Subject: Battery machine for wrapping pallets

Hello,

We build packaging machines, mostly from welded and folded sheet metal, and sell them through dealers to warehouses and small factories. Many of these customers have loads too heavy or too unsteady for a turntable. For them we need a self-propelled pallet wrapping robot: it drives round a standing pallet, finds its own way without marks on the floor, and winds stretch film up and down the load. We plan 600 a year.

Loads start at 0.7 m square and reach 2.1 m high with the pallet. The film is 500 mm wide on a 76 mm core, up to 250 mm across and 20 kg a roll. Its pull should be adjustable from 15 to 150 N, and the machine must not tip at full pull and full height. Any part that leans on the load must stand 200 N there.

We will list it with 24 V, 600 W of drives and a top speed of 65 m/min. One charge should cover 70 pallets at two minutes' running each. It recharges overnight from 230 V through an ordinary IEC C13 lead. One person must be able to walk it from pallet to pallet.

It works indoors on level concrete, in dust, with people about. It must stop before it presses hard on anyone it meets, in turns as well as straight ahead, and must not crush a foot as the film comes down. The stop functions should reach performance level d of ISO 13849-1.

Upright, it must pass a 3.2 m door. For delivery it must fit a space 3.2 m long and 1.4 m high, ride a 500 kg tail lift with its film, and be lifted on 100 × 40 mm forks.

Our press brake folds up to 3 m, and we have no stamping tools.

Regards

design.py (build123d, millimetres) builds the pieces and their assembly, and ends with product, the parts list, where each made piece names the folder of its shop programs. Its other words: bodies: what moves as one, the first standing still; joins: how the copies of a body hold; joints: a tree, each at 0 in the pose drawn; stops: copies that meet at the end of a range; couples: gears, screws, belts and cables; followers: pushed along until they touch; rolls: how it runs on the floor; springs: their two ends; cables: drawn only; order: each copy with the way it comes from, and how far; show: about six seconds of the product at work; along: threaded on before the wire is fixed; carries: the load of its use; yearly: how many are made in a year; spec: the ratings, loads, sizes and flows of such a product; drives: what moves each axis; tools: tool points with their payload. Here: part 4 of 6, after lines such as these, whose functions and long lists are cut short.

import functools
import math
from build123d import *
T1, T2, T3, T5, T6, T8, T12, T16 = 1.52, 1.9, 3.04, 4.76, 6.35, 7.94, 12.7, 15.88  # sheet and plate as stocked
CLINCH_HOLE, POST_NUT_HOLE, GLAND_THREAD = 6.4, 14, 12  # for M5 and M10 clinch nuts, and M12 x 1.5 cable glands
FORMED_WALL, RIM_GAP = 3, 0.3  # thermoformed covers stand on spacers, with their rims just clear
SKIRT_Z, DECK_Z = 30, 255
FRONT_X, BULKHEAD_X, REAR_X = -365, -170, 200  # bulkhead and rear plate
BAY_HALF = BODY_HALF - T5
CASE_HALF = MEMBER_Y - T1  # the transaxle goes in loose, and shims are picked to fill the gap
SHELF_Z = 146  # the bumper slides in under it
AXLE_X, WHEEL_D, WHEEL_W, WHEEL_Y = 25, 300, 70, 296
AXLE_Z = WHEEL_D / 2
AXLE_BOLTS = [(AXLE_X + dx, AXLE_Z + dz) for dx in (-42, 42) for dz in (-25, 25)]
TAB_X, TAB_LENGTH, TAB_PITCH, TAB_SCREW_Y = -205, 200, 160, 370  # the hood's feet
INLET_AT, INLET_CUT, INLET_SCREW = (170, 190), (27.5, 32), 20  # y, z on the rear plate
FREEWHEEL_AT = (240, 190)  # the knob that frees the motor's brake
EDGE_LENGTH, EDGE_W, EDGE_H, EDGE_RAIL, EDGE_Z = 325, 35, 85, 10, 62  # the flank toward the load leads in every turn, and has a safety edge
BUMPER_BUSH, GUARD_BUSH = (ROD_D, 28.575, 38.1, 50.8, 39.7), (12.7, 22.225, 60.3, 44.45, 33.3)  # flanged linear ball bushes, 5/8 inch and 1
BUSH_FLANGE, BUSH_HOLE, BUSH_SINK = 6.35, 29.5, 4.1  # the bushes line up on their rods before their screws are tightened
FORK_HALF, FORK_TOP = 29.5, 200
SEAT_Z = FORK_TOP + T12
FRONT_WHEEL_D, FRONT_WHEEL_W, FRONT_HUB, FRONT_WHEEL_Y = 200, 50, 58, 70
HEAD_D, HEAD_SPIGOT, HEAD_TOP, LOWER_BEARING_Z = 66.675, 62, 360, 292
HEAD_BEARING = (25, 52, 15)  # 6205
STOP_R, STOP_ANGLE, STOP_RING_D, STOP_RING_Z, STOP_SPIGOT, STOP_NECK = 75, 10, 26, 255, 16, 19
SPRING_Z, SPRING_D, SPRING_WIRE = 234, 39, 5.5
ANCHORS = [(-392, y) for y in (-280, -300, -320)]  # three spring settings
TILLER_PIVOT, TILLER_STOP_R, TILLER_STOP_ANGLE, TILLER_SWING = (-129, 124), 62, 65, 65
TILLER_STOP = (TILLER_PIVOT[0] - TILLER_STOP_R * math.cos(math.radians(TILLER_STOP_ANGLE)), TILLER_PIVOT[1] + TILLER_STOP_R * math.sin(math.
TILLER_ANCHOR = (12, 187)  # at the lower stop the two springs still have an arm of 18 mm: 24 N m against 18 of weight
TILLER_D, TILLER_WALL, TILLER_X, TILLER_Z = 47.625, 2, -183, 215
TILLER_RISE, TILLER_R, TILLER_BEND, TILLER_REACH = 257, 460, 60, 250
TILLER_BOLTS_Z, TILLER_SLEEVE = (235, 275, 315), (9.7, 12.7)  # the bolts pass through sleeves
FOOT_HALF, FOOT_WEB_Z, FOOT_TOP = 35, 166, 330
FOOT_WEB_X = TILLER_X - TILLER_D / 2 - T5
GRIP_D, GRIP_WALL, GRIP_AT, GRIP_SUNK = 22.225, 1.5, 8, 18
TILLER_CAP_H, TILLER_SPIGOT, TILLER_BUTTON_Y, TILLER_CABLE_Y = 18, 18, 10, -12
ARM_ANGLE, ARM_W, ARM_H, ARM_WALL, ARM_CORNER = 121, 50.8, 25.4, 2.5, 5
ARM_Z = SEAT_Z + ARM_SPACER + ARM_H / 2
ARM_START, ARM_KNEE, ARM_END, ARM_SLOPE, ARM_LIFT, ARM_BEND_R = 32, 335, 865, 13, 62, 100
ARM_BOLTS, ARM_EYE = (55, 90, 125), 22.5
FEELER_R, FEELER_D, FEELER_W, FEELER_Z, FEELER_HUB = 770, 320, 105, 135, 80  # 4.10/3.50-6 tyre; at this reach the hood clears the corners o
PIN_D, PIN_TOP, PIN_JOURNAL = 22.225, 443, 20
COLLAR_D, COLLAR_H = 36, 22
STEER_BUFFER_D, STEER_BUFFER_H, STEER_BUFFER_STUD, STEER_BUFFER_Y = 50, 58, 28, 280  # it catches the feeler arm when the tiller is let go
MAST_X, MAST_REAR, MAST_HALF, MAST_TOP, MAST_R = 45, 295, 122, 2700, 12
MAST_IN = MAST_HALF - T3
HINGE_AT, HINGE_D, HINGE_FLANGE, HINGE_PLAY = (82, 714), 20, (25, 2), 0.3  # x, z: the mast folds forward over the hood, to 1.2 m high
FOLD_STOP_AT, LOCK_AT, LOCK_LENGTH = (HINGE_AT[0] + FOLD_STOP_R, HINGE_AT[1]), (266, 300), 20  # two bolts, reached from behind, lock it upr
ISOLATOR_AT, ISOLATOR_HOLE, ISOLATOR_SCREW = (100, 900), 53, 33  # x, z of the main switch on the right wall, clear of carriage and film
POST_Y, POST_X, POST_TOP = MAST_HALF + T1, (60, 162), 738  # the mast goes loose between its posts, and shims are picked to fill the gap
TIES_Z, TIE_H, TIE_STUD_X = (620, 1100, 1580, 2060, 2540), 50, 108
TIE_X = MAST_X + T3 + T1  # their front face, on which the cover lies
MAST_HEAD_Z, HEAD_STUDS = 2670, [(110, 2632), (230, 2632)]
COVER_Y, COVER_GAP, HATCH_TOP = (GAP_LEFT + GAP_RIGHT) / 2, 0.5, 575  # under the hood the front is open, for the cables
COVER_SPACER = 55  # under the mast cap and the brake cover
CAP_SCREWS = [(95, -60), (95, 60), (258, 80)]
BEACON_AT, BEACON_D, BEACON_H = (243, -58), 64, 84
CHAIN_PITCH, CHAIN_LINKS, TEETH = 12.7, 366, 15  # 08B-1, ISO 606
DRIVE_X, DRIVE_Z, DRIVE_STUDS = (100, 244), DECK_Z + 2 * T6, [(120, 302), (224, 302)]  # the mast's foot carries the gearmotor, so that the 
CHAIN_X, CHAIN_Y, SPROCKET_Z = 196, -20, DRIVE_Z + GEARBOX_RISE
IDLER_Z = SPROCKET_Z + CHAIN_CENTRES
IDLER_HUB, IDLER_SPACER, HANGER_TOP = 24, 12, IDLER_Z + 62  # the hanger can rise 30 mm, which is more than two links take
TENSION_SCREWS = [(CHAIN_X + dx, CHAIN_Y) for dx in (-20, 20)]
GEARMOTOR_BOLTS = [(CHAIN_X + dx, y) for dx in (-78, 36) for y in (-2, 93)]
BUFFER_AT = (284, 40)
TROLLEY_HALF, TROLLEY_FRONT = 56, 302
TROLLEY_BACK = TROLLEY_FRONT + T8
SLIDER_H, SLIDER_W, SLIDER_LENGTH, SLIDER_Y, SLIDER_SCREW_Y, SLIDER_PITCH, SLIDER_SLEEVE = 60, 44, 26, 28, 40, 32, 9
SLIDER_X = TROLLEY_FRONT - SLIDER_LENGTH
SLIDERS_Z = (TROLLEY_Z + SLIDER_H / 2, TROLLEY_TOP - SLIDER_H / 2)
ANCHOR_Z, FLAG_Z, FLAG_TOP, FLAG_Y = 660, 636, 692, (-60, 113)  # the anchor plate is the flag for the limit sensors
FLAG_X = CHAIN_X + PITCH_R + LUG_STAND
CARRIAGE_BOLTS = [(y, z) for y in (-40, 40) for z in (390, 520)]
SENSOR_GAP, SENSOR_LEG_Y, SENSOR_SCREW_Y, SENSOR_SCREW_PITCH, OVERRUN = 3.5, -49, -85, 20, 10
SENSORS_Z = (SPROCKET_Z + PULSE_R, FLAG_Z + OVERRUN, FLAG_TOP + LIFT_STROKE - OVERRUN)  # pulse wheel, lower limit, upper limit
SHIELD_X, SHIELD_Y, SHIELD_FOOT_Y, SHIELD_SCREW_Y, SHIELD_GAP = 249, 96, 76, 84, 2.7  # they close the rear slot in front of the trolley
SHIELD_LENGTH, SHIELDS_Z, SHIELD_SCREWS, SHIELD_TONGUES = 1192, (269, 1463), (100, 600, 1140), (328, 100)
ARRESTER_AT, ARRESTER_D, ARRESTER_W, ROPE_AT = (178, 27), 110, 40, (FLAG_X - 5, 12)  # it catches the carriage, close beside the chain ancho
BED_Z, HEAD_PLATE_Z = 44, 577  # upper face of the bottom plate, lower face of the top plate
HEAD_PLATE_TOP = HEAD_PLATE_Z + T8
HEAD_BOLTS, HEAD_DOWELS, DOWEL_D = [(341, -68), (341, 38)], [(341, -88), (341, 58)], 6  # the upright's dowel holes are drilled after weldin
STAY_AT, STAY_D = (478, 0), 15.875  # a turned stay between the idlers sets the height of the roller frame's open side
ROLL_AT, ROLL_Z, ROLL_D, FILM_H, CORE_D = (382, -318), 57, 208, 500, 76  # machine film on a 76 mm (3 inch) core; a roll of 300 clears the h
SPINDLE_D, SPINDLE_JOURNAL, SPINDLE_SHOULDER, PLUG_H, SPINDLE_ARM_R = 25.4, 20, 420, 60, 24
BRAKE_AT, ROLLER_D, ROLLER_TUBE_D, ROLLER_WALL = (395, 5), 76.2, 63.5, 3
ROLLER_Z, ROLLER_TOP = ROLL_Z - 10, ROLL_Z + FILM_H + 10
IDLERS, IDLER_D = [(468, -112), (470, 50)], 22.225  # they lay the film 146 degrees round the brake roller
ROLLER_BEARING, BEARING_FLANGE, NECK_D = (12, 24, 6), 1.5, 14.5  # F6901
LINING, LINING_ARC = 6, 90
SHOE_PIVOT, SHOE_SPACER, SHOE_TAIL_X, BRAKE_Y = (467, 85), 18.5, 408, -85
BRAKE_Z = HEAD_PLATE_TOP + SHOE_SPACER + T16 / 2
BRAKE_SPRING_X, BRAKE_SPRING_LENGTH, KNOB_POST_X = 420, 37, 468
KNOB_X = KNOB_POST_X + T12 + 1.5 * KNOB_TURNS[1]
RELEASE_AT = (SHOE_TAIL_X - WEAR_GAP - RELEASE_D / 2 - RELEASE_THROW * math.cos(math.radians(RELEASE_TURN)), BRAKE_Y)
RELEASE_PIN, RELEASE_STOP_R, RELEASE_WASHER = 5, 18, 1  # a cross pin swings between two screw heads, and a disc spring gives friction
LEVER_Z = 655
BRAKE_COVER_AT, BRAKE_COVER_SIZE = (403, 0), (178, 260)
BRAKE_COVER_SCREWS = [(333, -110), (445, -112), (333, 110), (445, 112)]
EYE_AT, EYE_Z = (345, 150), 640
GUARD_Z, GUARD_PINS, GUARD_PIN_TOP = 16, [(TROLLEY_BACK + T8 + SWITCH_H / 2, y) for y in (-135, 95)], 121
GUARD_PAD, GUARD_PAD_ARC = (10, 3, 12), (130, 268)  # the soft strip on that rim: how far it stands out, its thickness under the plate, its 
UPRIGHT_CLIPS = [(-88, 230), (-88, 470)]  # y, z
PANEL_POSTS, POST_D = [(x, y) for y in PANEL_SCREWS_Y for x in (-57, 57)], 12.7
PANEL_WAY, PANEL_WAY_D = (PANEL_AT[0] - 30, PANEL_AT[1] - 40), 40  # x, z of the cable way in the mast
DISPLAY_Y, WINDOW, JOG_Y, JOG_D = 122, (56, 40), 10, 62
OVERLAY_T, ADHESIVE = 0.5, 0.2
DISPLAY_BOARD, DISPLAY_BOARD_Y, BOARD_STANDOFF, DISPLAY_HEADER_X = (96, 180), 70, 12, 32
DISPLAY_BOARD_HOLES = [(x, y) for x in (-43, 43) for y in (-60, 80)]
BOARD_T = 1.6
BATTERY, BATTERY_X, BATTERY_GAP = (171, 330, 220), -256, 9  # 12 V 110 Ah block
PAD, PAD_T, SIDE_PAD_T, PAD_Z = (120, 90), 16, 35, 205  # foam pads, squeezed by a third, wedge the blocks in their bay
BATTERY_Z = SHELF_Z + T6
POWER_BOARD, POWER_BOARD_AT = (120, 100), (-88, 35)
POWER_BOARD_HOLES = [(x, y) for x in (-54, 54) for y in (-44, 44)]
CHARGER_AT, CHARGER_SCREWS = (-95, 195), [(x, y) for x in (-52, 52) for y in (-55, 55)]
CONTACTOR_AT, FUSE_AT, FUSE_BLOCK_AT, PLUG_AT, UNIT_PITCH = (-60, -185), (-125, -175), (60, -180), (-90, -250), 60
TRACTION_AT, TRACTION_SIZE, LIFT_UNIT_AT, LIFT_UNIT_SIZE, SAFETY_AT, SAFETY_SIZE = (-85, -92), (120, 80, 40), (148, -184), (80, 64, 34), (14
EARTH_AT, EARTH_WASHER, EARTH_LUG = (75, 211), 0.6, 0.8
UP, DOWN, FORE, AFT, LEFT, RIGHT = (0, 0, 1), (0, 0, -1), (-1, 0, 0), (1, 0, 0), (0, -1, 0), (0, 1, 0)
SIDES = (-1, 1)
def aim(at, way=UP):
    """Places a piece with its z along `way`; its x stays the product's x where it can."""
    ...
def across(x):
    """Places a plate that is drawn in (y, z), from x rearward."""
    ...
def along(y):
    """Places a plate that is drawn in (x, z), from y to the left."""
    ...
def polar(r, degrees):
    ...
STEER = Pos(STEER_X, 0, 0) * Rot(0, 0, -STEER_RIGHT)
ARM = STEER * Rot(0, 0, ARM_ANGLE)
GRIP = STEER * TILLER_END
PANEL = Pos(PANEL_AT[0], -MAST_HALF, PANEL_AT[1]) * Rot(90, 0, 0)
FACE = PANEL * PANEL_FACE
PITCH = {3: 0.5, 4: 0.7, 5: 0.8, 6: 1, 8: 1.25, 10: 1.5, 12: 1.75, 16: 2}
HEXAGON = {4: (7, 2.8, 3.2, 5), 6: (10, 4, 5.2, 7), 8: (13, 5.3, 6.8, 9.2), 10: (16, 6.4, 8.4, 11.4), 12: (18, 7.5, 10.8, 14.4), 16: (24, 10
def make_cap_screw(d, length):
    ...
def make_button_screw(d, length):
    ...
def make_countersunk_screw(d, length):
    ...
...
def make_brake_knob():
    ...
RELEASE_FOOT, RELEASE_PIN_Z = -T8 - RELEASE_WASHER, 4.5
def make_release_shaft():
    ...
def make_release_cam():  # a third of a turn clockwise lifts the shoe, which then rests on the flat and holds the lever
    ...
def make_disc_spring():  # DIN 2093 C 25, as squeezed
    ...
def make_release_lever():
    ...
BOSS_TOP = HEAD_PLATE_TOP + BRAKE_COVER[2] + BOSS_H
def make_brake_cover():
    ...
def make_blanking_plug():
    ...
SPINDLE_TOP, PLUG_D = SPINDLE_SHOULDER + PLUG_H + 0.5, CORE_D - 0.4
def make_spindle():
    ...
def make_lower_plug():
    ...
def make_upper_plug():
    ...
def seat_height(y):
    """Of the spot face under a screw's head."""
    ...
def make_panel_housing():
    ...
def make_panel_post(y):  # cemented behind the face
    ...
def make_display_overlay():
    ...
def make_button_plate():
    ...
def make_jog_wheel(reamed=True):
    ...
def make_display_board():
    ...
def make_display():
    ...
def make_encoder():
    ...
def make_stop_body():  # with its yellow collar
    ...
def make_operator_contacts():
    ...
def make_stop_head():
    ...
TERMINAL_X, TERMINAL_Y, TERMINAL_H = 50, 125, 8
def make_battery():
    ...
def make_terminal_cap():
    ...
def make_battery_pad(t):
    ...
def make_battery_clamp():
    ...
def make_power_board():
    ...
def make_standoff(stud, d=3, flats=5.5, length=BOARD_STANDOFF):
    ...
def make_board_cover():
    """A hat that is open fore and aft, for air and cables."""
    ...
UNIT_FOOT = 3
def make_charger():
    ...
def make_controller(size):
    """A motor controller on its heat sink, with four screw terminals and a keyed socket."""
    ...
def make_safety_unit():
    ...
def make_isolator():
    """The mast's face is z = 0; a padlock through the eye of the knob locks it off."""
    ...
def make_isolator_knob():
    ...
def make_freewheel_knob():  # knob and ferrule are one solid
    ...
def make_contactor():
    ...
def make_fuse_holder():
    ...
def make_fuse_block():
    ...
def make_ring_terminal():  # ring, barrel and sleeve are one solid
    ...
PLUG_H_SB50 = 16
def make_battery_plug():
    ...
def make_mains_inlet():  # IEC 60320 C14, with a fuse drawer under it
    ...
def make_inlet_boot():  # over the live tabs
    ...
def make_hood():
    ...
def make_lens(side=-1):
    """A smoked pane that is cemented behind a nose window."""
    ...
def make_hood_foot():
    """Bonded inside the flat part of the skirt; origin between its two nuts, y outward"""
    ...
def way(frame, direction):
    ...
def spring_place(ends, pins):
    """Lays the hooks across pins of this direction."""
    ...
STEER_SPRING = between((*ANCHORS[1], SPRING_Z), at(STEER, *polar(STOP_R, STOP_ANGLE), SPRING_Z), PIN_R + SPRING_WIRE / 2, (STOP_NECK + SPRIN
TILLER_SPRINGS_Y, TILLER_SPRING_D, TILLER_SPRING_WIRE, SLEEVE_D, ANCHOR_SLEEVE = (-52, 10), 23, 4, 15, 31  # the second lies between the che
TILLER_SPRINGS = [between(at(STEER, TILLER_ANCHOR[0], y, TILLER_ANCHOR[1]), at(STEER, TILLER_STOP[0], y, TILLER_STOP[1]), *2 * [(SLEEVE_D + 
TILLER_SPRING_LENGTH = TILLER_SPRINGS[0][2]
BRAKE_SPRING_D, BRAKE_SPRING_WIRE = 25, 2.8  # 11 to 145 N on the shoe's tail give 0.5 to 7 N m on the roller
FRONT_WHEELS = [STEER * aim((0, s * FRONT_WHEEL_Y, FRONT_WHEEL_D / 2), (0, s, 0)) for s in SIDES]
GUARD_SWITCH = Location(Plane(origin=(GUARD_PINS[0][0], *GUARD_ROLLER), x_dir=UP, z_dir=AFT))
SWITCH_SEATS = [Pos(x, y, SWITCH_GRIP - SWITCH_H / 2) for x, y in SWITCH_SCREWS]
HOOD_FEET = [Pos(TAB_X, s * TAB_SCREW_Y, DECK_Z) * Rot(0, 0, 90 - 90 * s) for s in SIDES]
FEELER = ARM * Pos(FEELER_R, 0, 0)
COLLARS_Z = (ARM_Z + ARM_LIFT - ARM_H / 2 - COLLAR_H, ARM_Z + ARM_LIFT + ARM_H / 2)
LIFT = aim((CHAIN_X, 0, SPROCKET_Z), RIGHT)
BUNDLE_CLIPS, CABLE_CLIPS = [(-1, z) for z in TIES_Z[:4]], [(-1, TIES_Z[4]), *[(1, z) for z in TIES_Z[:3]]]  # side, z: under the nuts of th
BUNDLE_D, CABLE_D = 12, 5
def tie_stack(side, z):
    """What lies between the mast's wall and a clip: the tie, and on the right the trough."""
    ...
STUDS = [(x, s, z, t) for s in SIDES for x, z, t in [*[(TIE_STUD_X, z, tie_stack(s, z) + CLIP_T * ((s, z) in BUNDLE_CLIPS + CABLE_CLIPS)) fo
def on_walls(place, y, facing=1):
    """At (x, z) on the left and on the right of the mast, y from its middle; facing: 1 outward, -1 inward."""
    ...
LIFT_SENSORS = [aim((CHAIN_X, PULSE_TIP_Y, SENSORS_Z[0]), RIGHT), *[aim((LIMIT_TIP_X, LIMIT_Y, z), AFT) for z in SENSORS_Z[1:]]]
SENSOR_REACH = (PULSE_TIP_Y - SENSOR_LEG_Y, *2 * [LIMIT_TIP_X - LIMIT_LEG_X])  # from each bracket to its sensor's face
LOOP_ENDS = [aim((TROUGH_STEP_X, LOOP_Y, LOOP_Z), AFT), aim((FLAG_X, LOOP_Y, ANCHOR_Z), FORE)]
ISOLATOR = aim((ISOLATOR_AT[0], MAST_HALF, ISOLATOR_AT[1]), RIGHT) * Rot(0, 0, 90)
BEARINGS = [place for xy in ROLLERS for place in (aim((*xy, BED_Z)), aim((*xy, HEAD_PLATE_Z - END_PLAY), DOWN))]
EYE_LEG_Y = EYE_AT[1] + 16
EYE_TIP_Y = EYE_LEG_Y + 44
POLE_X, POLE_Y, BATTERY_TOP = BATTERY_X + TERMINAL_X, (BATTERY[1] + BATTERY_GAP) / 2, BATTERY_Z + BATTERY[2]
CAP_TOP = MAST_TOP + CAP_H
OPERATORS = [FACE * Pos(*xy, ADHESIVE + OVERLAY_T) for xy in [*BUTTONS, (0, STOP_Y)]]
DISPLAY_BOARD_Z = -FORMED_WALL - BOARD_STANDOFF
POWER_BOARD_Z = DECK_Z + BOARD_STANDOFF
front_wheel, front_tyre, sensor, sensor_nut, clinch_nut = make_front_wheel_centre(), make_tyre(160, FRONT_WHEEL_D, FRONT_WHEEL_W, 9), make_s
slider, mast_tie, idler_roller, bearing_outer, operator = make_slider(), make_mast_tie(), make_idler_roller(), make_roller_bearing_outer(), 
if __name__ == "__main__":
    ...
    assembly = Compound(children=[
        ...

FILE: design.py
        STEER * aim((0, 0, FRONT_WHEEL_D / 2), RIGHT) * make_front_axle(),  # Front axle-1
        *[STEER * Pos(0, 0, z) * make_ring(34.2, *HEAD_BEARING[1:]) for z in (LOWER_BEARING_Z, HEAD_TOP - HEAD_BEARING[2])],  # Head bearing outer ring
        *[STEER * Pos(0, 0, z) * make_ring(HEAD_BEARING[0], 33.6, HEAD_BEARING[2]) for z in (LOWER_BEARING_Z, HEAD_TOP - HEAD_BEARING[2])],  # Head bearing inner ring
        STEER * Pos(0, 0, HEAD_TOP) * make_ring(17, 30, 3),  # Post washer-1
        STEER * Pos(0, 0, HEAD_TOP + 3) * make_nut(16, insert=True),  # Post nut-1
        STEER * Pos(*polar(STOP_R, STOP_ANGLE), SEAT_Z) * make_stop_post(),  # Stop post-1
        STEER * Pos(*polar(STOP_R, STOP_ANGLE), STOP_RING_Z) * make_ring(STOP_SPIGOT - 0.5, STOP_RING_D, 12),  # Steering stop ring-1
        Pos(*ANCHORS[1], SEAT_Z + 30) * make_shoulder_screw(30),  # Spring anchor pin-1
        spring_place(STEER_SPRING, UP) * make_tension_spring(SPRING_WIRE, SPRING_D, STEER_SPRING[2]),  # Steering spring-1
        *[wheel * front_wheel for wheel in FRONT_WHEELS],  # Front wheel centre
        *[wheel * Pos(0, 0, (FRONT_HUB - FRONT_WHEEL_W) / 2) * front_tyre for wheel in FRONT_WHEELS],  # Front tyre
        *[wheel * Pos(0, 0, FRONT_AXLE_END - FRONT_WHEEL_Y) * make_ring(10.5, 46, 3) for wheel in FRONT_WHEELS],  # Front wheel washer
        *[wheel * Pos(0, 0, FRONT_AXLE_END - FRONT_WHEEL_Y + 3) * make_button_screw(10, 20) for wheel in FRONT_WHEELS],  # Front wheel screw

        *[STEER * along(y) * make_tiller_side_plate() for y in (T5 - FOOT_HALF, FOOT_HALF)],  # Tiller side plate
        STEER * across(FOOT_WEB_X) * make_tiller_front_plate(),  # Tiller front plate-1
        STEER * make_tiller_tube(),  # Tiller tube-1
        STEER * Pos(TILLER_X, 0, TILLER_Z) * make_tiller_bung(),  # Tiller bung-1
        *[STEER * aim((TILLER_X - TILLER_D / 2, 0, z), AFT) * make_tiller_sleeve() for z in TILLER_BOLTS_Z],  # Tiller sleeve
        *[GRIP * Location(Plane(origin=(0, s * GRIP_SUNK, GRIP_AT), x_dir=(0, s, 0), z_dir=(s, 0, 0))) * make_tiller_grip() for s in SIDES],  # Tiller grip
        GRIP * Pos(0, 0, TILLER_REACH) * make_tiller_cap(),  # Tiller cap-1
        STEER * Location(CAP_SCREW) * make_button_screw(5, 10),  # Tiller cap screw-1
        *[GRIP * Pos(0, s * TILLER_BUTTON_Y, TILLER_REACH + TILLER_CAP_H) * make_travel_button() for s in SIDES],  # Travel button
        *[STEER * aim((FOOT_WEB_X, 0, z), FORE) * make_button_screw(8, 65) for z in TILLER_BOLTS_Z],  # Tiller bolt
        *[STEER * aim((TILLER_X + TILLER_D / 2, 0, z), AFT) * make_nut(8, insert=True) for z in TILLER_BOLTS_Z],  # Tiller nut
        STEER * aim((TILLER_PIVOT[0], -FOOT_HALF, TILLER_PIVOT[1]), LEFT) * make_shoulder_screw(2 * FOOT_HALF),  # Tiller pivot-1
        STEER * aim((TILLER_STOP[0], -FOOT_HALF - 20, TILLER_STOP[1]), LEFT) * make_shoulder_screw(2 * FOOT_HALF + 20),  # Tiller stop pin-1
        *[STEER * aim((TILLER_STOP[0], y, TILLER_STOP[1]), LEFT) * make_ring(12.2, SLEEVE_D, 20) for y in (-FOOT_HALF, TILLER_SPRINGS_Y[1] + 10)],  # Tiller spring sleeve
        *[STEER * aim((x, FOOT_HALF, z), RIGHT) * make_nut(10, insert=True) for x, z in (TILLER_PIVOT, TILLER_STOP)],  # Pivot nut
        STEER * aim((TILLER_ANCHOR[0], -FORK_HALF - ANCHOR_SLEEVE, TILLER_ANCHOR[1]), LEFT) * make_shoulder_screw(2 * FORK_HALF + ANCHOR_SLEEVE),  # Tiller anchor pin-1
        *[STEER * aim((TILLER_ANCHOR[0], y, TILLER_ANCHOR[1]), LEFT) * make_ring(12.2, SLEEVE_D, ANCHOR_SLEEVE) for y in (-FORK_HALF, FORK_HALF - T6)],  # Anchor sleeve
        STEER * aim((TILLER_ANCHOR[0], FORK_HALF, TILLER_ANCHOR[1]), RIGHT) * make_nut(10, insert=True),  # Tiller anchor nut-1
        *[spring_place(ends, way(STEER, LEFT)) * make_tension_spring(TILLER_SPRING_WIRE, TILLER_SPRING_D, TILLER_SPRING_LENGTH) for ends in TILLER_SPRINGS],  # Tiller spring

        ARM * Pos(0, 0, ARM_Z) * make_feeler_arm(),  # Feeler arm-1
        *[ARM * Pos(r, 0, SEAT_Z) * make_arm_spacer() for r in ARM_BOLTS],  # Arm spacer
        *[ARM * Pos(r, 0, ARM_Z + ARM_H / 2) * make_button_screw(8, 50) for r in ARM_BOLTS],  # Arm bolt
        ARM * aim((ARM_END, 0, ARM_Z + ARM_LIFT), AFT) * make_tube_plug(),  # Arm plug-1
        FEELER * Pos(0, 0, PIN_FOOT) * make_feeler_pin(),  # Feeler pin-1
        *[FEELER * Pos(0, 0, z) * make_collar() for z in COLLARS_Z],  # Feeler collar
        *[FEELER * aim((PIN_D / 2 + 8, 0, z + COLLAR_H / 2), AFT) * make_set_screw(8, 8) for z in COLLARS_Z],  # Collar set screw
        FEELER * Pos(0, 0, FEELER_Z) * make_feeler_rim(),  # Feeler rim-1
        FEELER * Pos(0, 0, FEELER_Z) * make_feeler_tyre(),  # Feeler tyre-1
        FEELER * aim((0, 0, PIN_FOOT), DOWN) * make_ring(8.4, 24, 2),  # Feeler washer-1
        FEELER * aim((0, 0, PIN_FOOT - 2), DOWN) * make_button_screw(8, 16),  # Feeler screw-1

        Pos(0, 0, DECK_Z) * make_mast_left(),  # Mast left-1
        Pos(0, 0, DECK_Z) * make_mast_right(),  # Mast right-1
        across(MAST_X + T3) * make_mast_cover(),  # Mast cover-1
        *[aim((TIE_X + T3, COVER_Y, z), AFT) * clinch_nut for z in TIES_Z],  # Cover nut
        *[aim((MAST_X + T3, COVER_Y, z), FORE) * make_button_screw(5, 10) for z in TIES_Z],  # Cover screw
        *[Pos(0, 0, z) * mast_tie for z in TIES_Z],  # Mast tie
        Pos(0, 0, MAST_HEAD_Z) * make_mast_head(),  # Mast head-1
        *[aim((x, s * MAST_HALF, z), (0, -s, 0)) * make_ring(0, 6, 20) for x, s, z, _ in STUDS],  # Mast stud
        *[aim((TIE_STUD_X, s * (MAST_IN - T3), z), (0, -s, 0)) * make_cable_clip(BUNDLE_D) for s, z in BUNDLE_CLIPS],  # Bundle clip
        *[aim((TIE_STUD_X, s * (MAST_IN - tie_stack(s, z)), z), (0, -s, 0)) * make_cable_clip(CABLE_D) for s, z in CABLE_CLIPS],  # Cable clip
        *[aim((x, s * (MAST_IN - t), z), (0, -s, 0)) * make_nut(6, insert=True) for x, s, z, t in STUDS],  # Mast nut
        Pos(0, 0, DRIVE_Z) * make_mast_foot(),  # Mast foot-1
        *[aim((x, s * MAST_HALF, z), (0, -s, 0)) * make_ring(0, 6, 20) for s in SIDES for x, z in DRIVE_STUDS],  # Foot stud
        *[aim((x, s * (MAST_IN - T6), z), (0, -s, 0)) * make_nut(6, insert=True) for s in SIDES for x, z in DRIVE_STUDS],  # Foot nut
        *[aim((x, s * MAST_IN, z), (0, -s, 0)) * make_post_nut() for s in SIDES for x, z in (HINGE_AT, LOCK_AT)],  # Mast post nut
        *[along(y) * make_mast_shim() for y in (-MAST_HALF, POST_Y)],  # Mast shim
        *[place * make_hinge_bush() for place in on_walls(HINGE_AT, MAST_HALF)],  # Hinge bush
        *[place * make_button_screw(10, 25) for place in on_walls(HINGE_AT, MAST_HALF + HINGE_LENGTH + HINGE_FLANGE[1])],  # Hinge screw
        *[place * make_ring(10.5, *HINGE_FLANGE) for place in on_walls(FOLD_STOP_AT, POST_Y + T8)],  # Fold stop washer
        *[place * make_button_screw(10, 16) for place in on_walls(FOLD_STOP_AT, POST_Y + T8 + HINGE_FLANGE[1])],  # Fold stop screw
        *[place * make_hex_bolt(10, LOCK_LENGTH) for place in on_walls(LOCK_AT, POST_Y + T8)],  # Mast bolt
        *[aim((x, -MAST_IN, z), RIGHT) * clinch_nut for x, z in PANEL_NUTS],  # Panel nut
        aim((PANEL_WAY[0], -MAST_IN, PANEL_WAY[1]), LEFT) * make_grommet(PANEL_WAY_D, T3),  # Panel grommet-1
        Pos(*BEACON_CABLE_AT, MAST_HEAD_Z - T6) * make_grommet(HEAD_HOLE_D, T6),  # Head grommet-1
        Pos(0, 0, SHIELDS_Z[0]) * make_left_shield(False),  # Lower left shield-1
        Pos(0, 0, SHIELDS_Z[1]) * make_left_shield(True),  # Upper left shield-1
        *[Pos(0, 0, z) * make_right_shield() for z in SHIELDS_Z],  # Right shield
        *[aim((MAST_REAR - T3 - T2, s * SHIELD_SCREW_Y, z), FORE) * clinch_nut for s in SIDES for z in SHIELD_SCREWS_Z],  # Shield nut
        *[aim((MAST_REAR, s * SHIELD_SCREW_Y, z), AFT) * make_button_screw(5, 10) for s in SIDES for z in SHIELD_SCREWS_Z],  # Shield screw
        Pos(*CAP_AT, MAST_TOP) * make_mast_cap(),  # Mast cap-1
        *[Pos(*xy, MAST_HEAD_Z) * make_standoff(7, 5, 10, COVER_SPACER) for xy in CAP_SCREWS],  # Cap spacer
        *[Pos(*xy, CAP_TOP) * make_button_screw(5, 10) for xy in CAP_SCREWS],  # Cap screw
        Pos(*BEACON_AT, CAP_TOP) * make_beacon_base(),  # Beacon base-1
        Pos(*BEACON_AT, CAP_TOP + 22) * make_beacon_lens(),  # Beacon lens-1
        aim((*BEACON_AT, CAP_TOP - FORMED_WALL), DOWN) * make_ring(22, 28, 5),  # Beacon nut-1

        Pos(CHAIN_X, 0, SPROCKET_Z) * make_lift_gearmotor(),  # Lift gearmotor-1
        LIFT * make_lift_shaft(),  # Lift shaft-1
        *[Pos(*xy, DRIVE_Z + 12) * make_cap_screw(6, 20) for xy in GEARMOTOR_BOLTS],  # Gearmotor bolt
        LIFT * Pos(LIFT_SHAFT_D / 2 - 0.5, 0, CHAIN_Y + LIFT_KEY / 2) * make_key(6, 6, LIFT_KEY),  # Lift key-1
        LIFT * Pos(0, 0, CHAIN_Y) * make_lift_sprocket(),  # Lift sprocket-1
        LIFT * aim((SPROCKET_HUB / 2, 0, CHAIN_Y + SPROCKET_SCREW_Z), AFT) * make_set_screw(6, 10),  # Sprocket set screw-1
        LIFT * Pos(0, 0, LIFT_SHAFT_END - T3) * make_pulse_wheel(),  # Pulse wheel-1
        LIFT * aim((0, 0, LIFT_SHAFT_END - T3), DOWN) * make_cap_screw(6, 16),  # Pulse wheel screw-1
        Pos(CHAIN_X, CHAIN_Y, SPROCKET_Z) * Rot(90, 0, 0) * make_lift_chain(),  # Lift chain-1
        Pos(CHAIN_X, 0, IDLER_Z) * make_idler_hanger(),  # Idler hanger-1
        Pos(CHAIN_X, CHAIN_Y, IDLER_Z) * Rot(90, 0, 180) * make_idler_sprocket(),  # Idler sprocket-1
        aim((CHAIN_X, HANGER_Y, IDLER_Z), RIGHT) * make_ring(12.2, 22, IDLER_SPACER),  # Idler spacer-1
        aim((CHAIN_X, HANGER_Y + IDLER_SPACER, IDLER_Z), RIGHT) * make_ring(12, 22, IDLER_HUB),  # Idler inner ring-1
        aim((CHAIN_X, CHAIN_Y + IDLER_HUB / 2, IDLER_Z), RIGHT) * make_hex_bolt(12, 65),  # Idler bolt-1
        aim((CHAIN_X, HANGER_Y - T8, IDLER_Z), LEFT) * make_nut(12, insert=True),  # Idler nut-1
        *[aim((*xy, HANGER_TOP - T8), DOWN) * make_hex_bolt(10, 65) for xy in TENSION_SCREWS],  # Tension screw
        *[Pos(*xy, MAST_HEAD_Z) * make_nut(10) for xy in TENSION_SCREWS],  # Tension nut
        *[Pos(*xy, MAST_HEAD_Z + HEXAGON[10][2]) * make_nut(10, 5) for xy in TENSION_SCREWS],  # Tension lock nut
        Pos(*ARRESTER_AT, MAST_HEAD_Z - T6) * make_fall_arrester(),  # Fall arrester-1
        *[Pos(*xy, MAST_HEAD_Z) * make_cap_screw(8, 20) for xy in ARRESTER_SCREWS],  # Arrester screw
        *[place * make_buffer() for place in (aim((BUFFER_AT[0], -BUFFER_AT[1], DRIVE_Z)), aim((*BUFFER_AT, MAST_HEAD_Z - T6), DOWN))],  # Lift buffer
        Pos(0, 0, SENSORS_Z[0]) * make_sensor_bracket(),  # Sensor bracket-1
        *[Pos(0, 0, z) * make_limit_bracket() for z in SENSORS_Z[1:]],  # Limit bracket
        *[aim((SHIELD_X + T2, SENSOR_SCREW_Y, z), AFT) * make_button_screw(4, 8) for z in SENSOR_SCREWS_Z],  # Sensor bracket screw
        LIFT_SENSORS[0] * sensor,  # Pulse sensor-1
        *[place * sensor for place in LIFT_SENSORS[1:]],  # Lift sensor
        *[place * aim((0, 0, -reach - t), facing) * sensor_nut for t, facing in ((0, UP), (T5, DOWN)) for place, reach in zip(LIFT_SENSORS, SENSOR_REACH)],  # Lift sensor nut
        make_cable_trough(),  # Cable trough-1
        *[place * make_loop_end() for place in LOOP_ENDS],  # Loop end
        *[place * Pos(0, y, LOOP_FLOOR) * make_button_screw(4, 12) for place in LOOP_ENDS for y in LOOP_SCREWS],  # Loop end screw
        *[LOOP_ENDS[0] * aim((0, y, -T2), DOWN) * make_nut(4, insert=True) for y in LOOP_SCREWS],  # Loop end nut
        across(TROLLEY_FRONT) * make_trolley(),  # Trolley-1
        along(T6 / 2) * make_chain_anchor(),  # Chain anchor-1
        across(FLAG_X) * make_anchor_plate(),  # Anchor plate-1
        *[aim((FLAG_X, CHAIN_Y, ANCHOR_Z), AFT) * Rot(0, 0, 90 - 90 * s) * make_chain_lug() for s in SIDES],  # Chain lug
        *[aim((FLAG_X - LUG_T, *yz), FORE) * make_cap_screw(4, 8) for yz in LUG_SCREWS],  # Chain lug screw
        aim((FLAG_X, ROPE_AT[1], ROPE_Z), FORE) * Rot(0, 0, 180) * make_rope_eye(),  # Rope eye-1
        aim((FLAG_X - EYE_T, ROPE_AT[1], ROPE_Z), FORE) * make_cap_screw(8, 10),  # Rope eye screw-1
        *[aim((0, s * SLIDER_Y, z), (0, s, 0)) * slider for s in SIDES for z in SLIDERS_Z],  # Slider
        *[aim((SLIDER_X, *yz), AFT) * make_slider_sleeve() for yz in SLIDER_SCREWS],  # Slider sleeve
        *[aim((TROLLEY_BACK, *yz), AFT) * make_cap_screw(6, 25) for yz in SLIDER_SCREWS],  # Slider screw
        aim((TROLLEY_BACK - T8, *TROLLEY_HOLE), FORE) * make_gland(),  # Trolley gland-1
        aim((CABLE_TIE_AT[0], TROLLEY_HOLE[0], FLAG_TOP - 1.5), AFT) * make_cable_tie(),  # Cable tie-1

        make_upright(),  # Carriage upright-1
        Pos(0, 0, BED_Z - T8) * make_bottom_plate(),  # Carriage bottom plate-1
        Pos(0, 0, HEAD_PLATE_Z) * make_top_plate(),  # Carriage top plate-1
        *[aim((TROLLEY_BACK + T8, y, z), AFT) * make_hex_bolt(8, 16) for y, z in CARRIAGE_BOLTS],  # Carriage bolt
        *[Pos(*xy, HEAD_PLATE_TOP) * make_cap_screw(8, 16) for xy in HEAD_BOLTS],  # Top plate bolt
        *[Pos(*xy, HEAD_PLATE_Z - T8) * make_ring(3.6, DOWEL_D, 16) for xy in HEAD_DOWELS],  # Top plate dowel
        Pos(*STAY_AT, BED_Z) * make_frame_stay(),  # Frame stay-1
        *[place * make_cap_screw(8, 20) for place in (aim((*STAY_AT, BED_Z - T8), DOWN), aim((*STAY_AT, HEAD_PLATE_TOP)))],  # Stay screw
        *[aim((TROLLEY_BACK + T8, y, z), AFT) * make_cable_clip(CABLE_D) for y, z in UPRIGHT_CLIPS],  # Upright clip
        *[aim((TROLLEY_BACK + T8 + CLIP_T, y, z), AFT) * make_button_screw(5, 10) for y, z in UPRIGHT_CLIPS],  # Upright clip screw
        *[place * bearing_outer for place in BEARINGS],  # Roller bearing outer ring
        *[place * Pos(0, 0, BEARING_FLANGE - JOURNAL_LENGTH) * make_roller_bearing_inner() for place in BEARINGS],  # Roller bearing inner ring
        *[Pos(*xy, 0) * idler_roller for xy in IDLERS],  # Idler roller
        Pos(*BRAKE_AT, ROLLER_Z) * make_roller_tube(),  # Brake roller tube-1
        Pos(*BRAKE_AT, ROLLER_Z) * make_roller_sleeve(),  # Brake roller sleeve-1
        aim((*BRAKE_AT, ROLLER_Z), DOWN) * make_roller_foot(),  # Brake roller foot-1
        Pos(*BRAKE_AT, ROLLER_TOP) * make_roller_head(),  # Brake roller head-1
        Pos(*BRAKE_AT, DRUM_Z) * make_brake_drum(),  # Brake drum-1
        Pos(*BRAKE_AT, DRUM_PIN_Z) * aim((-15, 0, 0), AFT) * make_ring(2.4, CROSS_PIN, 30),  # Drum pin-1
        Pos(0, 0, BRAKE_Z - T16 / 2) * make_brake_shoe(),  # Brake shoe-1
        Pos(*BRAKE_AT, BRAKE_Z) * Rot(0, 0, -LINING_ARC / 2) * make_brake_lining(),  # Brake lining-1
        aim((BRAKE_SPRING_X, BRAKE_Y, BRAKE_Z), AFT) * make_cap_screw(10, 10),  # Spring guide-1
        Pos(*SHOE_PIVOT, HEAD_PLATE_TOP) * make_ring(12.2, 20, SHOE_SPACER),  # Shoe spacer-1
        Pos(*SHOE_PIVOT, HEAD_PLATE_TOP + 35) * make_shoulder_screw(35),  # Shoe pivot-1
        aim((*SHOE_PIVOT, HEAD_PLATE_Z), DOWN) * make_nut(10, 5),  # Shoe pivot nut-1
        aim((BRAKE_SPRING_X, BRAKE_Y, BRAKE_Z), AFT) * make_ring(BRAKE_SPRING_D - 2 * BRAKE_SPRING_WIRE, BRAKE_SPRING_D, BRAKE_SPRING_LENGTH),  # Brake spring-1
        aim((BRAKE_SPRING_X + BRAKE_SPRING_LENGTH, BRAKE_Y, BRAKE_Z), AFT) * make_spring_cup(),  # Spring cup-1
        Pos(0, BRAKE_Y, HEAD_PLATE_TOP) * across(KNOB_POST_X) * make_knob_post(),  # Knob post-1
        aim((KNOB_X, BRAKE_Y, BRAKE_Z), AFT) * make_brake_knob(),  # Brake knob-1
        Pos(*RELEASE_AT, HEAD_PLATE_TOP) * make_release_shaft(),  # Release shaft-1
        Pos(*RELEASE_AT, BRAKE_Z - T12 / 2) * make_release_cam(),  # Release cam-1
        Pos(*RELEASE_AT, BRAKE_Z) * aim((0, -9, 0), RIGHT) * make_ring(2.4, CROSS_PIN, 24),  # Release cam pin-1
        Pos(*RELEASE_AT, LEVER_Z) * make_release_lever(),  # Release lever-1
        Pos(*RELEASE_AT, LEVER_Z) * aim((0, -15, 10), RIGHT) * make_ring(2.4, CROSS_PIN, 30),  # Release lever pin-1
        Pos(*RELEASE_AT, HEAD_PLATE_TOP) * aim((0, 8, RELEASE_PIN_Z), LEFT) * make_ring(3, RELEASE_PIN, 30),  # Release stop pin-1
        *[Pos(*xy, HEAD_PLATE_TOP) * make_cap_screw(5, 8) for xy in RELEASE_STOPS],  # Release stop screw
        aim((*RELEASE_AT, HEAD_PLATE_Z), DOWN) * make_disc_spring(),  # Release spring-1
        aim((*RELEASE_AT, HEAD_PLATE_Z - RELEASE_WASHER), DOWN) * make_ring(5.3, 15, 1.2),  # Release washer-1
        aim((*RELEASE_AT, HEAD_PLATE_Z - RELEASE_WASHER - 1.2), DOWN) * make_button_screw(5, 8),  # Release screw-1
        Pos(*BRAKE_COVER_AT, HEAD_PLATE_TOP) * make_brake_cover(),  # Brake cover-1
        Pos(*BRAKE_AT, BOSS_TOP) * make_blanking_plug(),  # Blanking plug-1
        *[Pos(*xy, HEAD_PLATE_TOP) * make_standoff(7, 5, 10, COVER_SPACER) for xy in BRAKE_COVER_SCREWS],  # Brake cover spacer
        *[Pos(*xy, HEAD_PLATE_TOP + COVER_SPACER + FORMED_WALL) * make_button_screw(5, 10) for xy in BRAKE_COVER_SCREWS],  # Brake cover screw
        Pos(*EYE_AT, HEAD_PLATE_TOP) * make_eye_bracket(),  # Photocell bracket-1
        *[Pos(*xy, HEAD_PLATE_TOP + T2) * make_button_screw(5, 10) for xy in EYE_SCREWS],  # Photocell bracket screw
        aim((EYE_AT[0], EYE_TIP_Y, EYE_Z), RIGHT) * make_sensor(18),  # Photocell-1
        *[aim((EYE_AT[0], EYE_LEG_Y + s * T2 / 2, EYE_Z), (0, s, 0)) * make_nut(18) for s in SIDES],  # Photocell nut
        Pos(0, 0, GUARD_Z) * make_guard_plate(),  # Guard plate-1
        Pos(*ROLL_AT, GUARD_Z) * Rot(0, 0, GUARD_PAD_ARC[0]) * make_guard_pad(),  # Guard pad-1
        *[Pos(*xy, GUARD_FOOT_Z) * make_guard_pin() for xy in GUARD_PINS],  # Guard pin
        *[Pos(*xy, GUARD_STOP_Z) * aim((-10, 0, 0), AFT) * make_ring(2.4, GUARD_STOP_PIN, 20) for xy in GUARD_PINS],  # Guard stop pin
        *[aim((*xy, GUARD_Z), DOWN) * make_button_screw(6, 16) for xy in GUARD_PINS],  # Guard screw
        *[Pos(*xy, BED_Z) * make_bush(GUARD_BUSH) for xy in GUARD_PINS],  # Guard bush
        *[Pos(*xy, BED_Z + BUSH_FLANGE) * make_cap_screw(4, 12) for xy in GUARD_BUSH_SCREWS],  # Guard bush screw
        GUARD_SWITCH * make_limit_switch(),  # Guard switch-1
        GUARD_SWITCH * make_limit_switch_plunger(),  # Guard switch plunger-1
        *[GUARD_SWITCH * seat * make_cap_screw(4, 25) for seat in SWITCH_SEATS],  # Guard switch screw
        Pos(*ROLL_AT, BED_Z) * make_spindle(),  # Spindle-1
        aim((*ROLL_AT, BED_Z - T8), DOWN) * make_hex_bolt(10, 25),  # Spindle bolt-1
        Pos(*ROLL_AT, BED_Z) * make_lower_plug(),  # Lower core plug-1

        Pos(*ROLL_AT, BED_Z + SPINDLE_SHOULDER) * make_upper_plug(),  # Upper core plug-1
        Pos(*ROLL_AT, BED_Z + SPINDLE_TOP) * make_ring(8.4, 24, 2),  # Spindle washer-1
        Pos(*ROLL_AT, BED_Z + SPINDLE_TOP + 2) * make_button_screw(8, 16),  # Spindle screw-1
        Pos(*ROLL_AT, ROLL_Z) * make_ring(CORE_D, CORE_D + 12, FILM_H),  # Film core-1
        Pos(*ROLL_AT, ROLL_Z) * make_tyre(CORE_D + 12, ROLL_D, FILM_H, 6),  # Film roll-1

        PANEL * make_panel_housing(),  # Panel housing-1
        *[PANEL * Pos(x, y, 0) * make_panel_post(y) for x, y in PANEL_POSTS[:2]],  # Upper panel post
        *[PANEL * Pos(x, y, 0) * make_panel_post(y) for x, y in PANEL_POSTS[2:]],  # Lower panel post
        *[PANEL * Pos(x, y, seat_height(y)) * make_button_screw(5, 30) for x, y in PANEL_POSTS[:2]],  # Upper panel screw
        *[PANEL * Pos(x, y, seat_height(y)) * make_button_screw(5, 60) for x, y in PANEL_POSTS[2:]],  # Lower panel screw
        FACE * Pos(0, 0, ADHESIVE) * make_display_overlay(),  # Display overlay-1
        FACE * Pos(0, 0, ADHESIVE) * make_button_plate(),  # Button plate-1
        *[place * operator for place in OPERATORS[:3]],  # Push button body
        *[place * Pos(0, 0, 6) * make_ring(0, 22.4, 5) for place in OPERATORS[:3]],  # Push button cap
        *[place * make_operator_contacts() for place in OPERATORS[:3]],  # Push button contacts
        OPERATORS[3] * make_stop_body(),  # Stop button body-1
        OPERATORS[3] * make_stop_head(),  # Stop button head-1
        OPERATORS[3] * make_operator_contacts(),  # Stop button contacts-1
        *[place * aim((0, 0, -OVERLAY_T - ADHESIVE - FORMED_WALL), DOWN) * make_ring(22, 28, 5) for place in OPERATORS],  # Button nut
        FACE * Pos(0, DISPLAY_BOARD_Y, DISPLAY_BOARD_Z - BOARD_T) * make_display_board(),  # Display board-1
        *[FACE * aim((x, y + DISPLAY_BOARD_Y, -FORMED_WALL), DOWN) * make_standoff(0) for x, y in DISPLAY_BOARD_HOLES],  # Display board standoff
        *[FACE * aim((x, y + DISPLAY_BOARD_Y, DISPLAY_BOARD_Z - BOARD_T), DOWN) * make_button_screw(3, 8) for x, y in DISPLAY_BOARD_HOLES],  # Display board screw
        FACE * Pos(0, DISPLAY_Y, DISPLAY_BOARD_Z) * make_display(),  # Display-1
        FACE * Pos(0, JOG_Y, DISPLAY_BOARD_Z) * make_encoder(),  # Encoder-1
        FACE * Pos(0, JOG_Y, DISPLAY_BOARD_Z + 4) * make_ring(0, 6, 19),  # Encoder shaft-1
        FACE * Pos(0, JOG_Y, 1) * make_jog_wheel(),  # Jog wheel-1

        *[Pos(BATTERY_X, s * POLE_Y, BATTERY_Z) * make_battery() for s in SIDES],  # Battery
        *[Pos(POLE_X, s * POLE_Y + k * TERMINAL_Y, BATTERY_TOP) * make_terminal_cap() for s in SIDES for k in SIDES],  # Terminal cap
        *[aim((FRONT_X + T12, s * BATTERY[1] / 2, PAD_Z), AFT) * make_battery_pad(PAD_T) for s in SIDES],  # Battery pad
        *[aim((BATTERY_X, s * BAY_HALF, PAD_Z), (0, -s, 0)) * make_battery_pad(SIDE_PAD_T) for s in SIDES],  # Battery side pad
        Pos(BATTERY_X, 0, BATTERY_TOP) * make_battery_clamp(),  # Battery clamp-1
        Pos(BATTERY_X, 0, BATTERY_TOP + 18) * make_threaded_rod(8, 260),  # Battery rod-1
        *[aim((BATTERY_X, 0, z), facing) * make_nut(8, insert=True) for z, facing in ((BATTERY_TOP + T3, UP), (SHELF_Z, DOWN))],  # Battery nut
        Pos(*POWER_BOARD_AT, POWER_BOARD_Z) * make_power_board(),  # Power board-1
        *[Pos(*xy, DECK_Z) * make_standoff(6) for xy in shifted(POWER_BOARD_HOLES, POWER_BOARD_AT)],  # Power board standoff
        *[Pos(*xy, POWER_BOARD_Z + BOARD_T) * make_button_screw(3, 8) for xy in shifted(POWER_BOARD_HOLES, POWER_BOARD_AT)],  # Power board screw
        Pos(*POWER_BOARD_AT, DECK_Z) * make_board_cover(),  # Board cover-1
        Pos(*CHARGER_AT, DECK_Z) * make_charger(),  # Charger-1
        Pos(*CONTACTOR_AT, DECK_Z) * make_contactor(),  # Contactor-1
        Pos(*FUSE_AT, DECK_Z) * make_fuse_holder(),  # Fuse holder-1
        Pos(*FUSE_BLOCK_AT, DECK_Z) * make_fuse_block(),  # Fuse block-1
        Pos(*TRACTION_AT, DECK_Z) * make_controller(TRACTION_SIZE),  # Traction controller-1
        Pos(*LIFT_UNIT_AT, DECK_Z) * make_controller(LIFT_UNIT_SIZE),  # Lift controller-1
        Pos(*SAFETY_AT, DECK_Z) * make_safety_unit(),  # Safety unit-1
        Pos(*EARTH_AT, DECK_Z) * make_ring(5.3, 10, EARTH_WASHER),  # Earth washer-1
        Pos(*EARTH_AT, DECK_Z + EARTH_WASHER) * make_ring_terminal(),  # Earth terminal-1
        Pos(*EARTH_AT, DECK_Z + EARTH_WASHER + EARTH_LUG) * make_cap_screw(5, 10),  # Earth screw-1
        *[Pos(*xy, DECK_Z + (T1 if xy in BOX_SCREWS else UNIT_FOOT)) * make_cap_screw(5, 10) for xy in UNIT_SCREWS],  # Deck screw
        Pos(*PLUG_AT, DECK_Z) * make_battery_plug(),  # Battery plug-1
        *[Pos(*xy, DECK_Z + PLUG_H_SB50) * make_cap_screw(3, 25) for xy in PLUG_SCREWS],  # Battery plug screw
        aim((REAR_X, *INLET_AT), AFT) * make_mains_inlet(),  # Mains inlet-1
        *[aim((REAR_X + 3, INLET_AT[0] + s * INLET_SCREW, INLET_AT[1]), AFT) * make_countersunk_screw(3, 8) for s in SIDES],  # Inlet screw
        aim((REAR_X, *INLET_AT), AFT) * make_inlet_boot(),  # Inlet boot-1
        ISOLATOR * make_isolator(),  # Isolator-1
        ISOLATOR * make_isolator_knob(),  # Isolator knob-1
        *[ISOLATOR * Pos(s * ISOLATOR_SCREW, 0, 4) * make_cap_screw(5, 10) for s in SIDES],  # Isolator screw
        *[ISOLATOR * aim((s * ISOLATOR_SCREW, 0, -T3), DOWN) * clinch_nut for s in SIDES],  # Isolator nut
        aim((REAR_X, *FREEWHEEL_AT), AFT) * make_freewheel_knob(),  # Freewheel knob-1
        aim((REAR_X - T5, *FREEWHEEL_AT), FORE) * sensor_nut,  # Freewheel nut-1

        make_hood(),  # Hood-1
        make_lens(),  # Left nose lens-1
        make_lens(1),  # Right nose lens-1
        *[place * Pos(0, 0, T5) * make_hood_foot() for place in HOOD_FEET],  # Hood foot
        *[place * Pos(s * TAB_PITCH / 2, 0, T5 + T2) * clinch_nut for place in HOOD_FEET for s in SIDES],  # Hood nut
        *[place * aim((s * TAB_PITCH / 2, 0, 0), DOWN) * make_cap_screw(5, 12) for place in HOOD_FEET for s in SIDES],  # Hood screw
    ])


# ---------------------------------------------------------------- the product
BLUE, ZINC, STEEL = "#232c6b paint", "zinc steel", "mild steel S235"


def made(material, finish, *names, **more):
    return {name: {"folder": name.lower().replace(" ", "_"), "material": material, "finish": finish, **more} for name in names}


def bought(what, *names, **more):
    return {name: {"bought": what, **more} for name in names}


def copies(name, last, first=1):
    return [f"{name}-{k}" for k in range(first, last + 1)]


def one(*names):
    return [f"{name}-1" for name in names]


def pairs(*names):
    return [copy for name in names for copy in copies(name, 2)]


def joint(name, kind, on, point, axis, moves=None, **more):
    return {"name": name, "type": kind, "on": on, "moves": moves or name, "at": point, "axis": axis, **more}


def spring(copy, first, start, second, end):
    return {"copy": copy, "from": [first, start], "to": [second, end]}


def thread(d, start, end, male=False, pitch=None):
    return {"male": male, "d": d, "pitch": pitch or PITCH[d], "from": start, "to": end}


def shoulder_screw(length, *names):
    return bought(f"socket shoulder bolt, class 12.9, zinc flake, 12 f9 x {length}, M10 x 16", *names, material="alloy steel 12.9", finish=ZINC, threads=[thread(10, (0, 0, -length - 3), (0, 0, -length - 16), True)])


def put(names, source=UP, travel=60, **more):
    return {"put": names if isinstance(names, list) else [names], "from": source, "travel": travel, **more}


def group(name, *build):
    return {"group": name, "steps": list(build)}


def joined(how, first, *others):
    return [[first, other, how] for other in others]


TRANSAXLE = "transaxle with differential gearbox 40:1, 24 V 400 W 3200 rpm DC motor, 5 N m spring brake that closes in 22 ms, with release lever and its switch, 2 NC"
SAFETY_EDGE = f"safety edge {EDGE_W} x {EDGE_H} x {EDGE_LENGTH}, EPDM on an aluminium rail, 8k2, trips at 50 N, 50 mm overtravel, ISO 13856-2"
GEARMOTOR = "worm gearbox size 40, 100:1, self-locking, with 24 V 200 W 2400 rpm DC motor"
DRIVE_WHEEL, FRONT_WHEEL = "drive wheel 300 x 70, rubber on aluminium, bore 25 with keyway", "solid wheel 200 x 50, rubber, ball bearings, bore 25, 205 kg"
FEELER_WHEEL, IDLER = "pneumatic wheel 4.10/3.50-6, 320 x 105, ball bearings, bore 20", "idler sprocket 08B-1, 15 teeth, with ball bearing, bore 12"
LIMIT_SWITCH, ROLLER_RINGS = "limit switch with roller plunger, 2 NC, positive opening, 24 V 3 A", "flanged ball bearing F6901-2RS, 12 x 24 x 6"
PUSH_BUTTON, STOP_BUTTON = "push button 22 mm, momentary, flush, 2 NO, 24 V", "emergency stop button 22 mm, 40 mm head, twist release, 2 NC, 10 A"
BEACON, ENCODER, FILM = "flashing beacon, amber LED, 24 V 3 W, M22 stem", "rotary encoder 12 mm with push switch, 20 detents, knurled 6 mm shaft", "stretch film roll 500 mm on a 76 mm core"
MAIN_SWITCH = "battery isolator, rotary, lockable, 48 V 100 A, panel mount"
BOTH, PUSH_BUTTONS = [(1, "left"), (2, "right")], [(1, "start button"), (2, "pause button"), (3, "reset button")]
M22 = [thread(22, (0, 0, -1), (0, 0, -15), True, 1.5)]
M12_FINE, M18_FINE = ([thread(d, (0, 0, 0), (0, 0, 6 - SENSOR_LENGTH), True, 1)] for d in (12, 18))
PATCH = "with locking patch"

PIECES = {
    **made(STEEL, BLUE, "Front plate", "Side wall", "Right side wall", "Bulkhead", "Side member", "Rear plate", "Deck", "Nose plate", "Counterweight", "Steering head", "Spring lug", "Buffer post", "Hood tab", "Mast post", "Fork tube", "Fork tube end",
           "Steering cheek", "Steering seat", "Tiller side plate", "Tiller front plate", "Tiller tube", "Tiller sleeve", "Tiller grip", "Feeler arm", "Mast left", "Mast right", "Mast cover", "Trolley", "Chain anchor", "Anchor plate",
           "Carriage upright", "Carriage bottom plate"),
    **made(STEEL, BLUE, "Battery shelf", threads=[thread(8, (BATTERY_X, 0, 0), (BATTERY_X, 0, T6))]),
    **made("structural steel S355", BLUE, "Steering post", "Stop post", "Front axle"),
    **made(STEEL, "black paint", "Wheel disc"),
    **made(STEEL, "blackened steel", "Bumper band", "Bumper lug"),
    **made("hardened shaft steel", "steel", "Bumper rod", "Guard pin"),
    **made("aluminium 5052-H32", "yellow paint", "Guard plate"),
    **made(STEEL, ZINC, "Mast tie", "Mast head", "Mast foot", "Idler hanger", "Pulse wheel", "Sensor bracket", "Limit bracket", "Carriage top plate", "Brake shoe", "Photocell bracket", "Battery clamp", "Board cover", "Hood foot",
           "Axle shim", "Mast shim", "Release cam", "Brake roller tube"),
    **made("structural steel S355", ZINC, "Brake roller foot", "Brake roller head"),
    **made("steel C45", ZINC, "Feeler pin", "Spindle", "Release shaft"),
    **made("free-cutting steel 11SMnPb30", ZINC, "Arm spacer", "Hinge bush", "Frame stay"),
    **made("free-cutting steel 11SMnPb30", ZINC, "Spring cup", threads=[thread(10, (0, 0, CUP_FLANGE), (0, 0, CUP_FLANGE - 12))]),
    **made(STEEL, ZINC, "Knob post", threads=[thread(10, (0, BRAKE_Z - HEAD_PLATE_TOP, 0), (0, BRAKE_Z - HEAD_PLATE_TOP, T12))]),
    **made("cast iron", "cast iron", "Brake drum"),
    **made("aluminium 6061-T6", "aluminium", "Idler roller", "Jog wheel"),
    **made("aluminium 6061-T6", "black paint", "Tiller cap"),
    **made("aluminium 5052-H32", BLUE, "Lower left shield", "Upper left shield", "Right shield"),
    **made("aluminium 5052-H32", "aluminium", "Cable trough"),
    **made("acetal (POM)", "black plastic", "Slider", "Lower core plug", "Upper core plug"),
    **made("rubber NBR", "black rubber", "Brake roller sleeve"),
    **made("spring steel", "blackened steel", "Steering spring", "Tiller spring", "Bumper spring", "Brake spring"),
    **made("ABS", "white plastic", "Hood", "Panel housing", "Upper panel post", "Lower panel post"),
    **made("rubber EPDM", "#2c2f38 rubber", "Bumper facing"),
    **made("ABS", "#232c6b plastic", "Mast cap", "Brake cover"),
    **made("ABS", "#45454d plastic", "Left nose lens", "Right nose lens"),
    **made("PET", "#2b3f8c plastic", "Display overlay", "Button plate"),
    **made("FR4", "green plastic", "Power board", "Display board"),

    **bought(TRANSAXLE, "Transaxle case", material="aluminium", finish="aluminium", grams=11000,
             threads=[thread(10, (x - AXLE_X, s * CASE_HALF, z - AXLE_Z), (x - AXLE_X, s * (CASE_HALF - 16), z - AXLE_Z)) for s in SIDES for x, z in AXLE_BOLTS]),
    **bought(TRANSAXLE, "Traction motor", material="steel", finish="black paint", grams=6500),
    **bought(TRANSAXLE, "Freewheel switch", material="pa6", finish="grey plastic", grams=25),
    **bought(TRANSAXLE, "Axle shaft", material="steel", finish="steel", grams=1200, threads=[thread(10, (0, 0, SHAFT_END), (0, 0, SHAFT_END - 26))]),
    **bought(DRIVE_WHEEL, "Drive wheel centre", material="aluminium", finish="black paint", grams=2500),
    **bought(DRIVE_WHEEL, "Drive tyre", material="rubber", finish="black rubber", grams=3000),
    **bought(FRONT_WHEEL, "Front wheel centre", material="pa6", finish="black plastic", grams=750),
    **bought(FRONT_WHEEL, "Front tyre", material="rubber", finish="black rubber", grams=720),
    **bought(FEELER_WHEEL, "Feeler rim", material="PP", finish="#9aa0aa plastic", grams=550),
    **bought(FEELER_WHEEL, "Feeler tyre", material="rubber", finish="black rubber", grams=1500),
    **bought(GEARMOTOR, "Lift gearmotor", material="aluminium", finish="grey paint", grams=6200),
    **bought(GEARMOTOR, "Lift shaft", material="steel", finish="steel", grams=300, threads=[thread(6, (0, 0, LIFT_SHAFT_END), (0, 0, LIFT_SHAFT_END + 14))]),
    **bought("sprocket 08B-1, 15 teeth, bore 20, keyway 6", "Lift sprocket", material="steel C45", finish="steel", grams=341, threads=[thread(6, (SPROCKET_HUB / 2, 0, SPROCKET_SCREW_Z), (12.8, 0, SPROCKET_SCREW_Z))]),
    **bought(IDLER, "Idler sprocket", material="steel", finish=ZINC, grams=170),
    **bought(IDLER, "Idler inner ring", material="steel", finish="steel", grams=50),
    **bought(f"roller chain 08B-1, simplex, {CHAIN_LINKS} pitches", "Lift chain", material="steel", finish="grey steel", grams=3270),
    **bought("bent plate of a K2 attachment link for 08B-1", "Chain lug", material="steel", finish="grey steel"),
    **bought("retractable load arrester, 100 kg, with 3 m of 4 mm steel rope", "Fall arrester", material="aluminium", finish="aluminium", grams=1300,
             threads=[thread(8, (x - ARRESTER_AT[0], 0, 0), (x - ARRESTER_AT[0], 0, -16)) for x, _ in ARRESTER_SCREWS]),
    **bought("swaged eye for 4 mm steel rope", "Rope eye", material="steel", finish=ZINC),
    **bought("end bracket of an energy chain 15 x 16", "Loop end", material="pa6", finish="black plastic"),
    **bought("BEARING 6205", "Head bearing outer ring", "Head bearing inner ring"),
    **bought(ROLLER_RINGS, "Roller bearing outer ring", "Roller bearing inner ring", material="bearing steel", finish="steel"),
    **bought("flanged linear ball bush, 5/8 inch, sealed", "Bumper bush", material="bearing steel", finish="steel", grams=140),
    **bought("flanged linear ball bush, 1/2 inch, long, sealed", "Guard bush", material="bearing steel", finish="steel", grams=130),
    **bought("polyurethane buffer ring 17 x 28 x 10", "Rebound buffer", material="rubber", finish="black rubber"),
    **bought("conical spring washer 25 x 12.2 x 0.7, 1.6 high when free, 600 N", "Release spring", material="spring steel", finish="blackened steel"),
    **bought("threaded sleeve M6, 9 x 26, with flange", "Slider sleeve", material="brass", finish="brass", threads=[thread(6, (0, 0, 0), (0, 0, SLIDER_LENGTH))]),
    **bought("rubber blanking plug for a 25 mm hole", "Blanking plug", material="rubber", finish="black rubber"),
    **bought("rubber buffer 20 x 20, M6 stud", "Lift buffer", "Bumper buffer", material="rubber", finish="black rubber", grams=14, threads=[thread(6, (0, 0, 0), (0, 0, -6), True)]),
    **bought(f"parabolic rubber buffer {STEER_BUFFER_D} x {STEER_BUFFER_H}, stud M10 x {STEER_BUFFER_STUD} {PATCH}, 4 kN at 28 mm", "Steering buffer", material="rubber", finish="black rubber", grams=125,
             threads=[thread(10, (0, 0, 0), (0, 0, -STEER_BUFFER_STUD), True)]),
    **bought("polyurethane buffer ring 15.5 x 26 x 12", "Steering stop ring", material="rubber", finish="black rubber"),
    **bought("moulded brake lining 6 x 16", "Brake lining", material="bakelite", finish="#6b5a3c plastic"),
    **bought(f"star knob 58 with long hub and stud M10 x 35, {PATCH}", "Brake knob", material="pa6", finish="black plastic", grams=75, threads=[thread(10, (0, 0, 0), (0, 0, -KNOB_STUD), True)]),
    **bought("control lever 95, bore 12, for a cross pin", "Release lever", material="pa6", finish="black plastic", grams=45),
    **bought("shaft collar 7/8 inch x 36 x 22, M8", "Feeler collar", material="steel", finish=ZINC, threads=[thread(8, (COLLAR_D / 2, 0, COLLAR_H / 2), (PIN_D / 2, 0, COLLAR_H / 2))]),
    **bought("rubber bung 45 x 10 with cable hole", "Tiller bung", material="rubber", finish="black rubber"),
    **{name: {"bought": what, "material": "rubber", "finish": "black rubber"} for what, name in [
        ("rubber grommet for a 40 mm hole in 8 mm", "Deck grommet"), ("rubber grommet for a 40 mm hole in 3 mm", "Panel grommet"),
        ("rubber grommet for a 25 mm hole in 6 mm", "Head grommet"), ("insulating cap for a battery terminal", "Terminal cap"), ("insulating boot for a fused C14 inlet", "Inlet boot")]},
    **bought("cable gland M12 x 1.5, for 3 to 6.5 mm", "Nose gland", "Bulkhead gland", "Trolley gland", material="pa6", finish="black plastic", threads=[thread(GLAND_THREAD, (0, 0, 0), (0, 0, -8), True, 1.5)]),
    **bought("rubber-lined P-clip 12 x 15, DIN 3016", "Bundle clip", material="steel", finish=ZINC, grams=10),
    **bought("rubber-lined P-clip 5 x 15, DIN 3016", "Cable clip", "Upright clip", material="steel", finish=ZINC, grams=6),
    **bought("nylon tie 3.6 x 100", "Cable tie", material="pa6", finish="black plastic"),
    **bought("insulated ring terminal 5.3, for 1.5 mm2", "Earth terminal", material="copper", finish="steel", grams=1),
    **bought("tube plug 50.8 x 25.4", "Arm plug", material="HDPE", finish="#232c6b plastic"),
    **bought(FILM, "Film roll", material="LDPE", finish="#dfe2e2 plastic", grams=12800, prop=True),
    **bought(FILM, "Film core", material="card", finish="#a08c6c paint", grams=700, prop=True),

    **bought("sealed lead-acid traction battery 12 V 110 Ah, M8 terminals", "Battery", material="ABS", finish="dark grey plastic", grams=33000),
    **bought("self-adhesive EPDM foam pad 120 x 90 x 16", "Battery pad", material="foam", finish="black rubber", grams=25),
    **bought("self-adhesive EPDM foam pad 120 x 90 x 35", "Battery side pad", material="foam", finish="black rubber", grams=50),
    **bought("self-adhesive EPDM foam angle strip 22 x 8 x 610", "Guard pad", material="foam", finish="black rubber", grams=35),
    **bought("traction controller for a DC motor, 24 V, limited to 45 A, regenerative, with an enable for ahead and one for slow astern, fast brake output and low-voltage cut-off", "Traction controller", material="aluminium", finish="aluminium", grams=450),
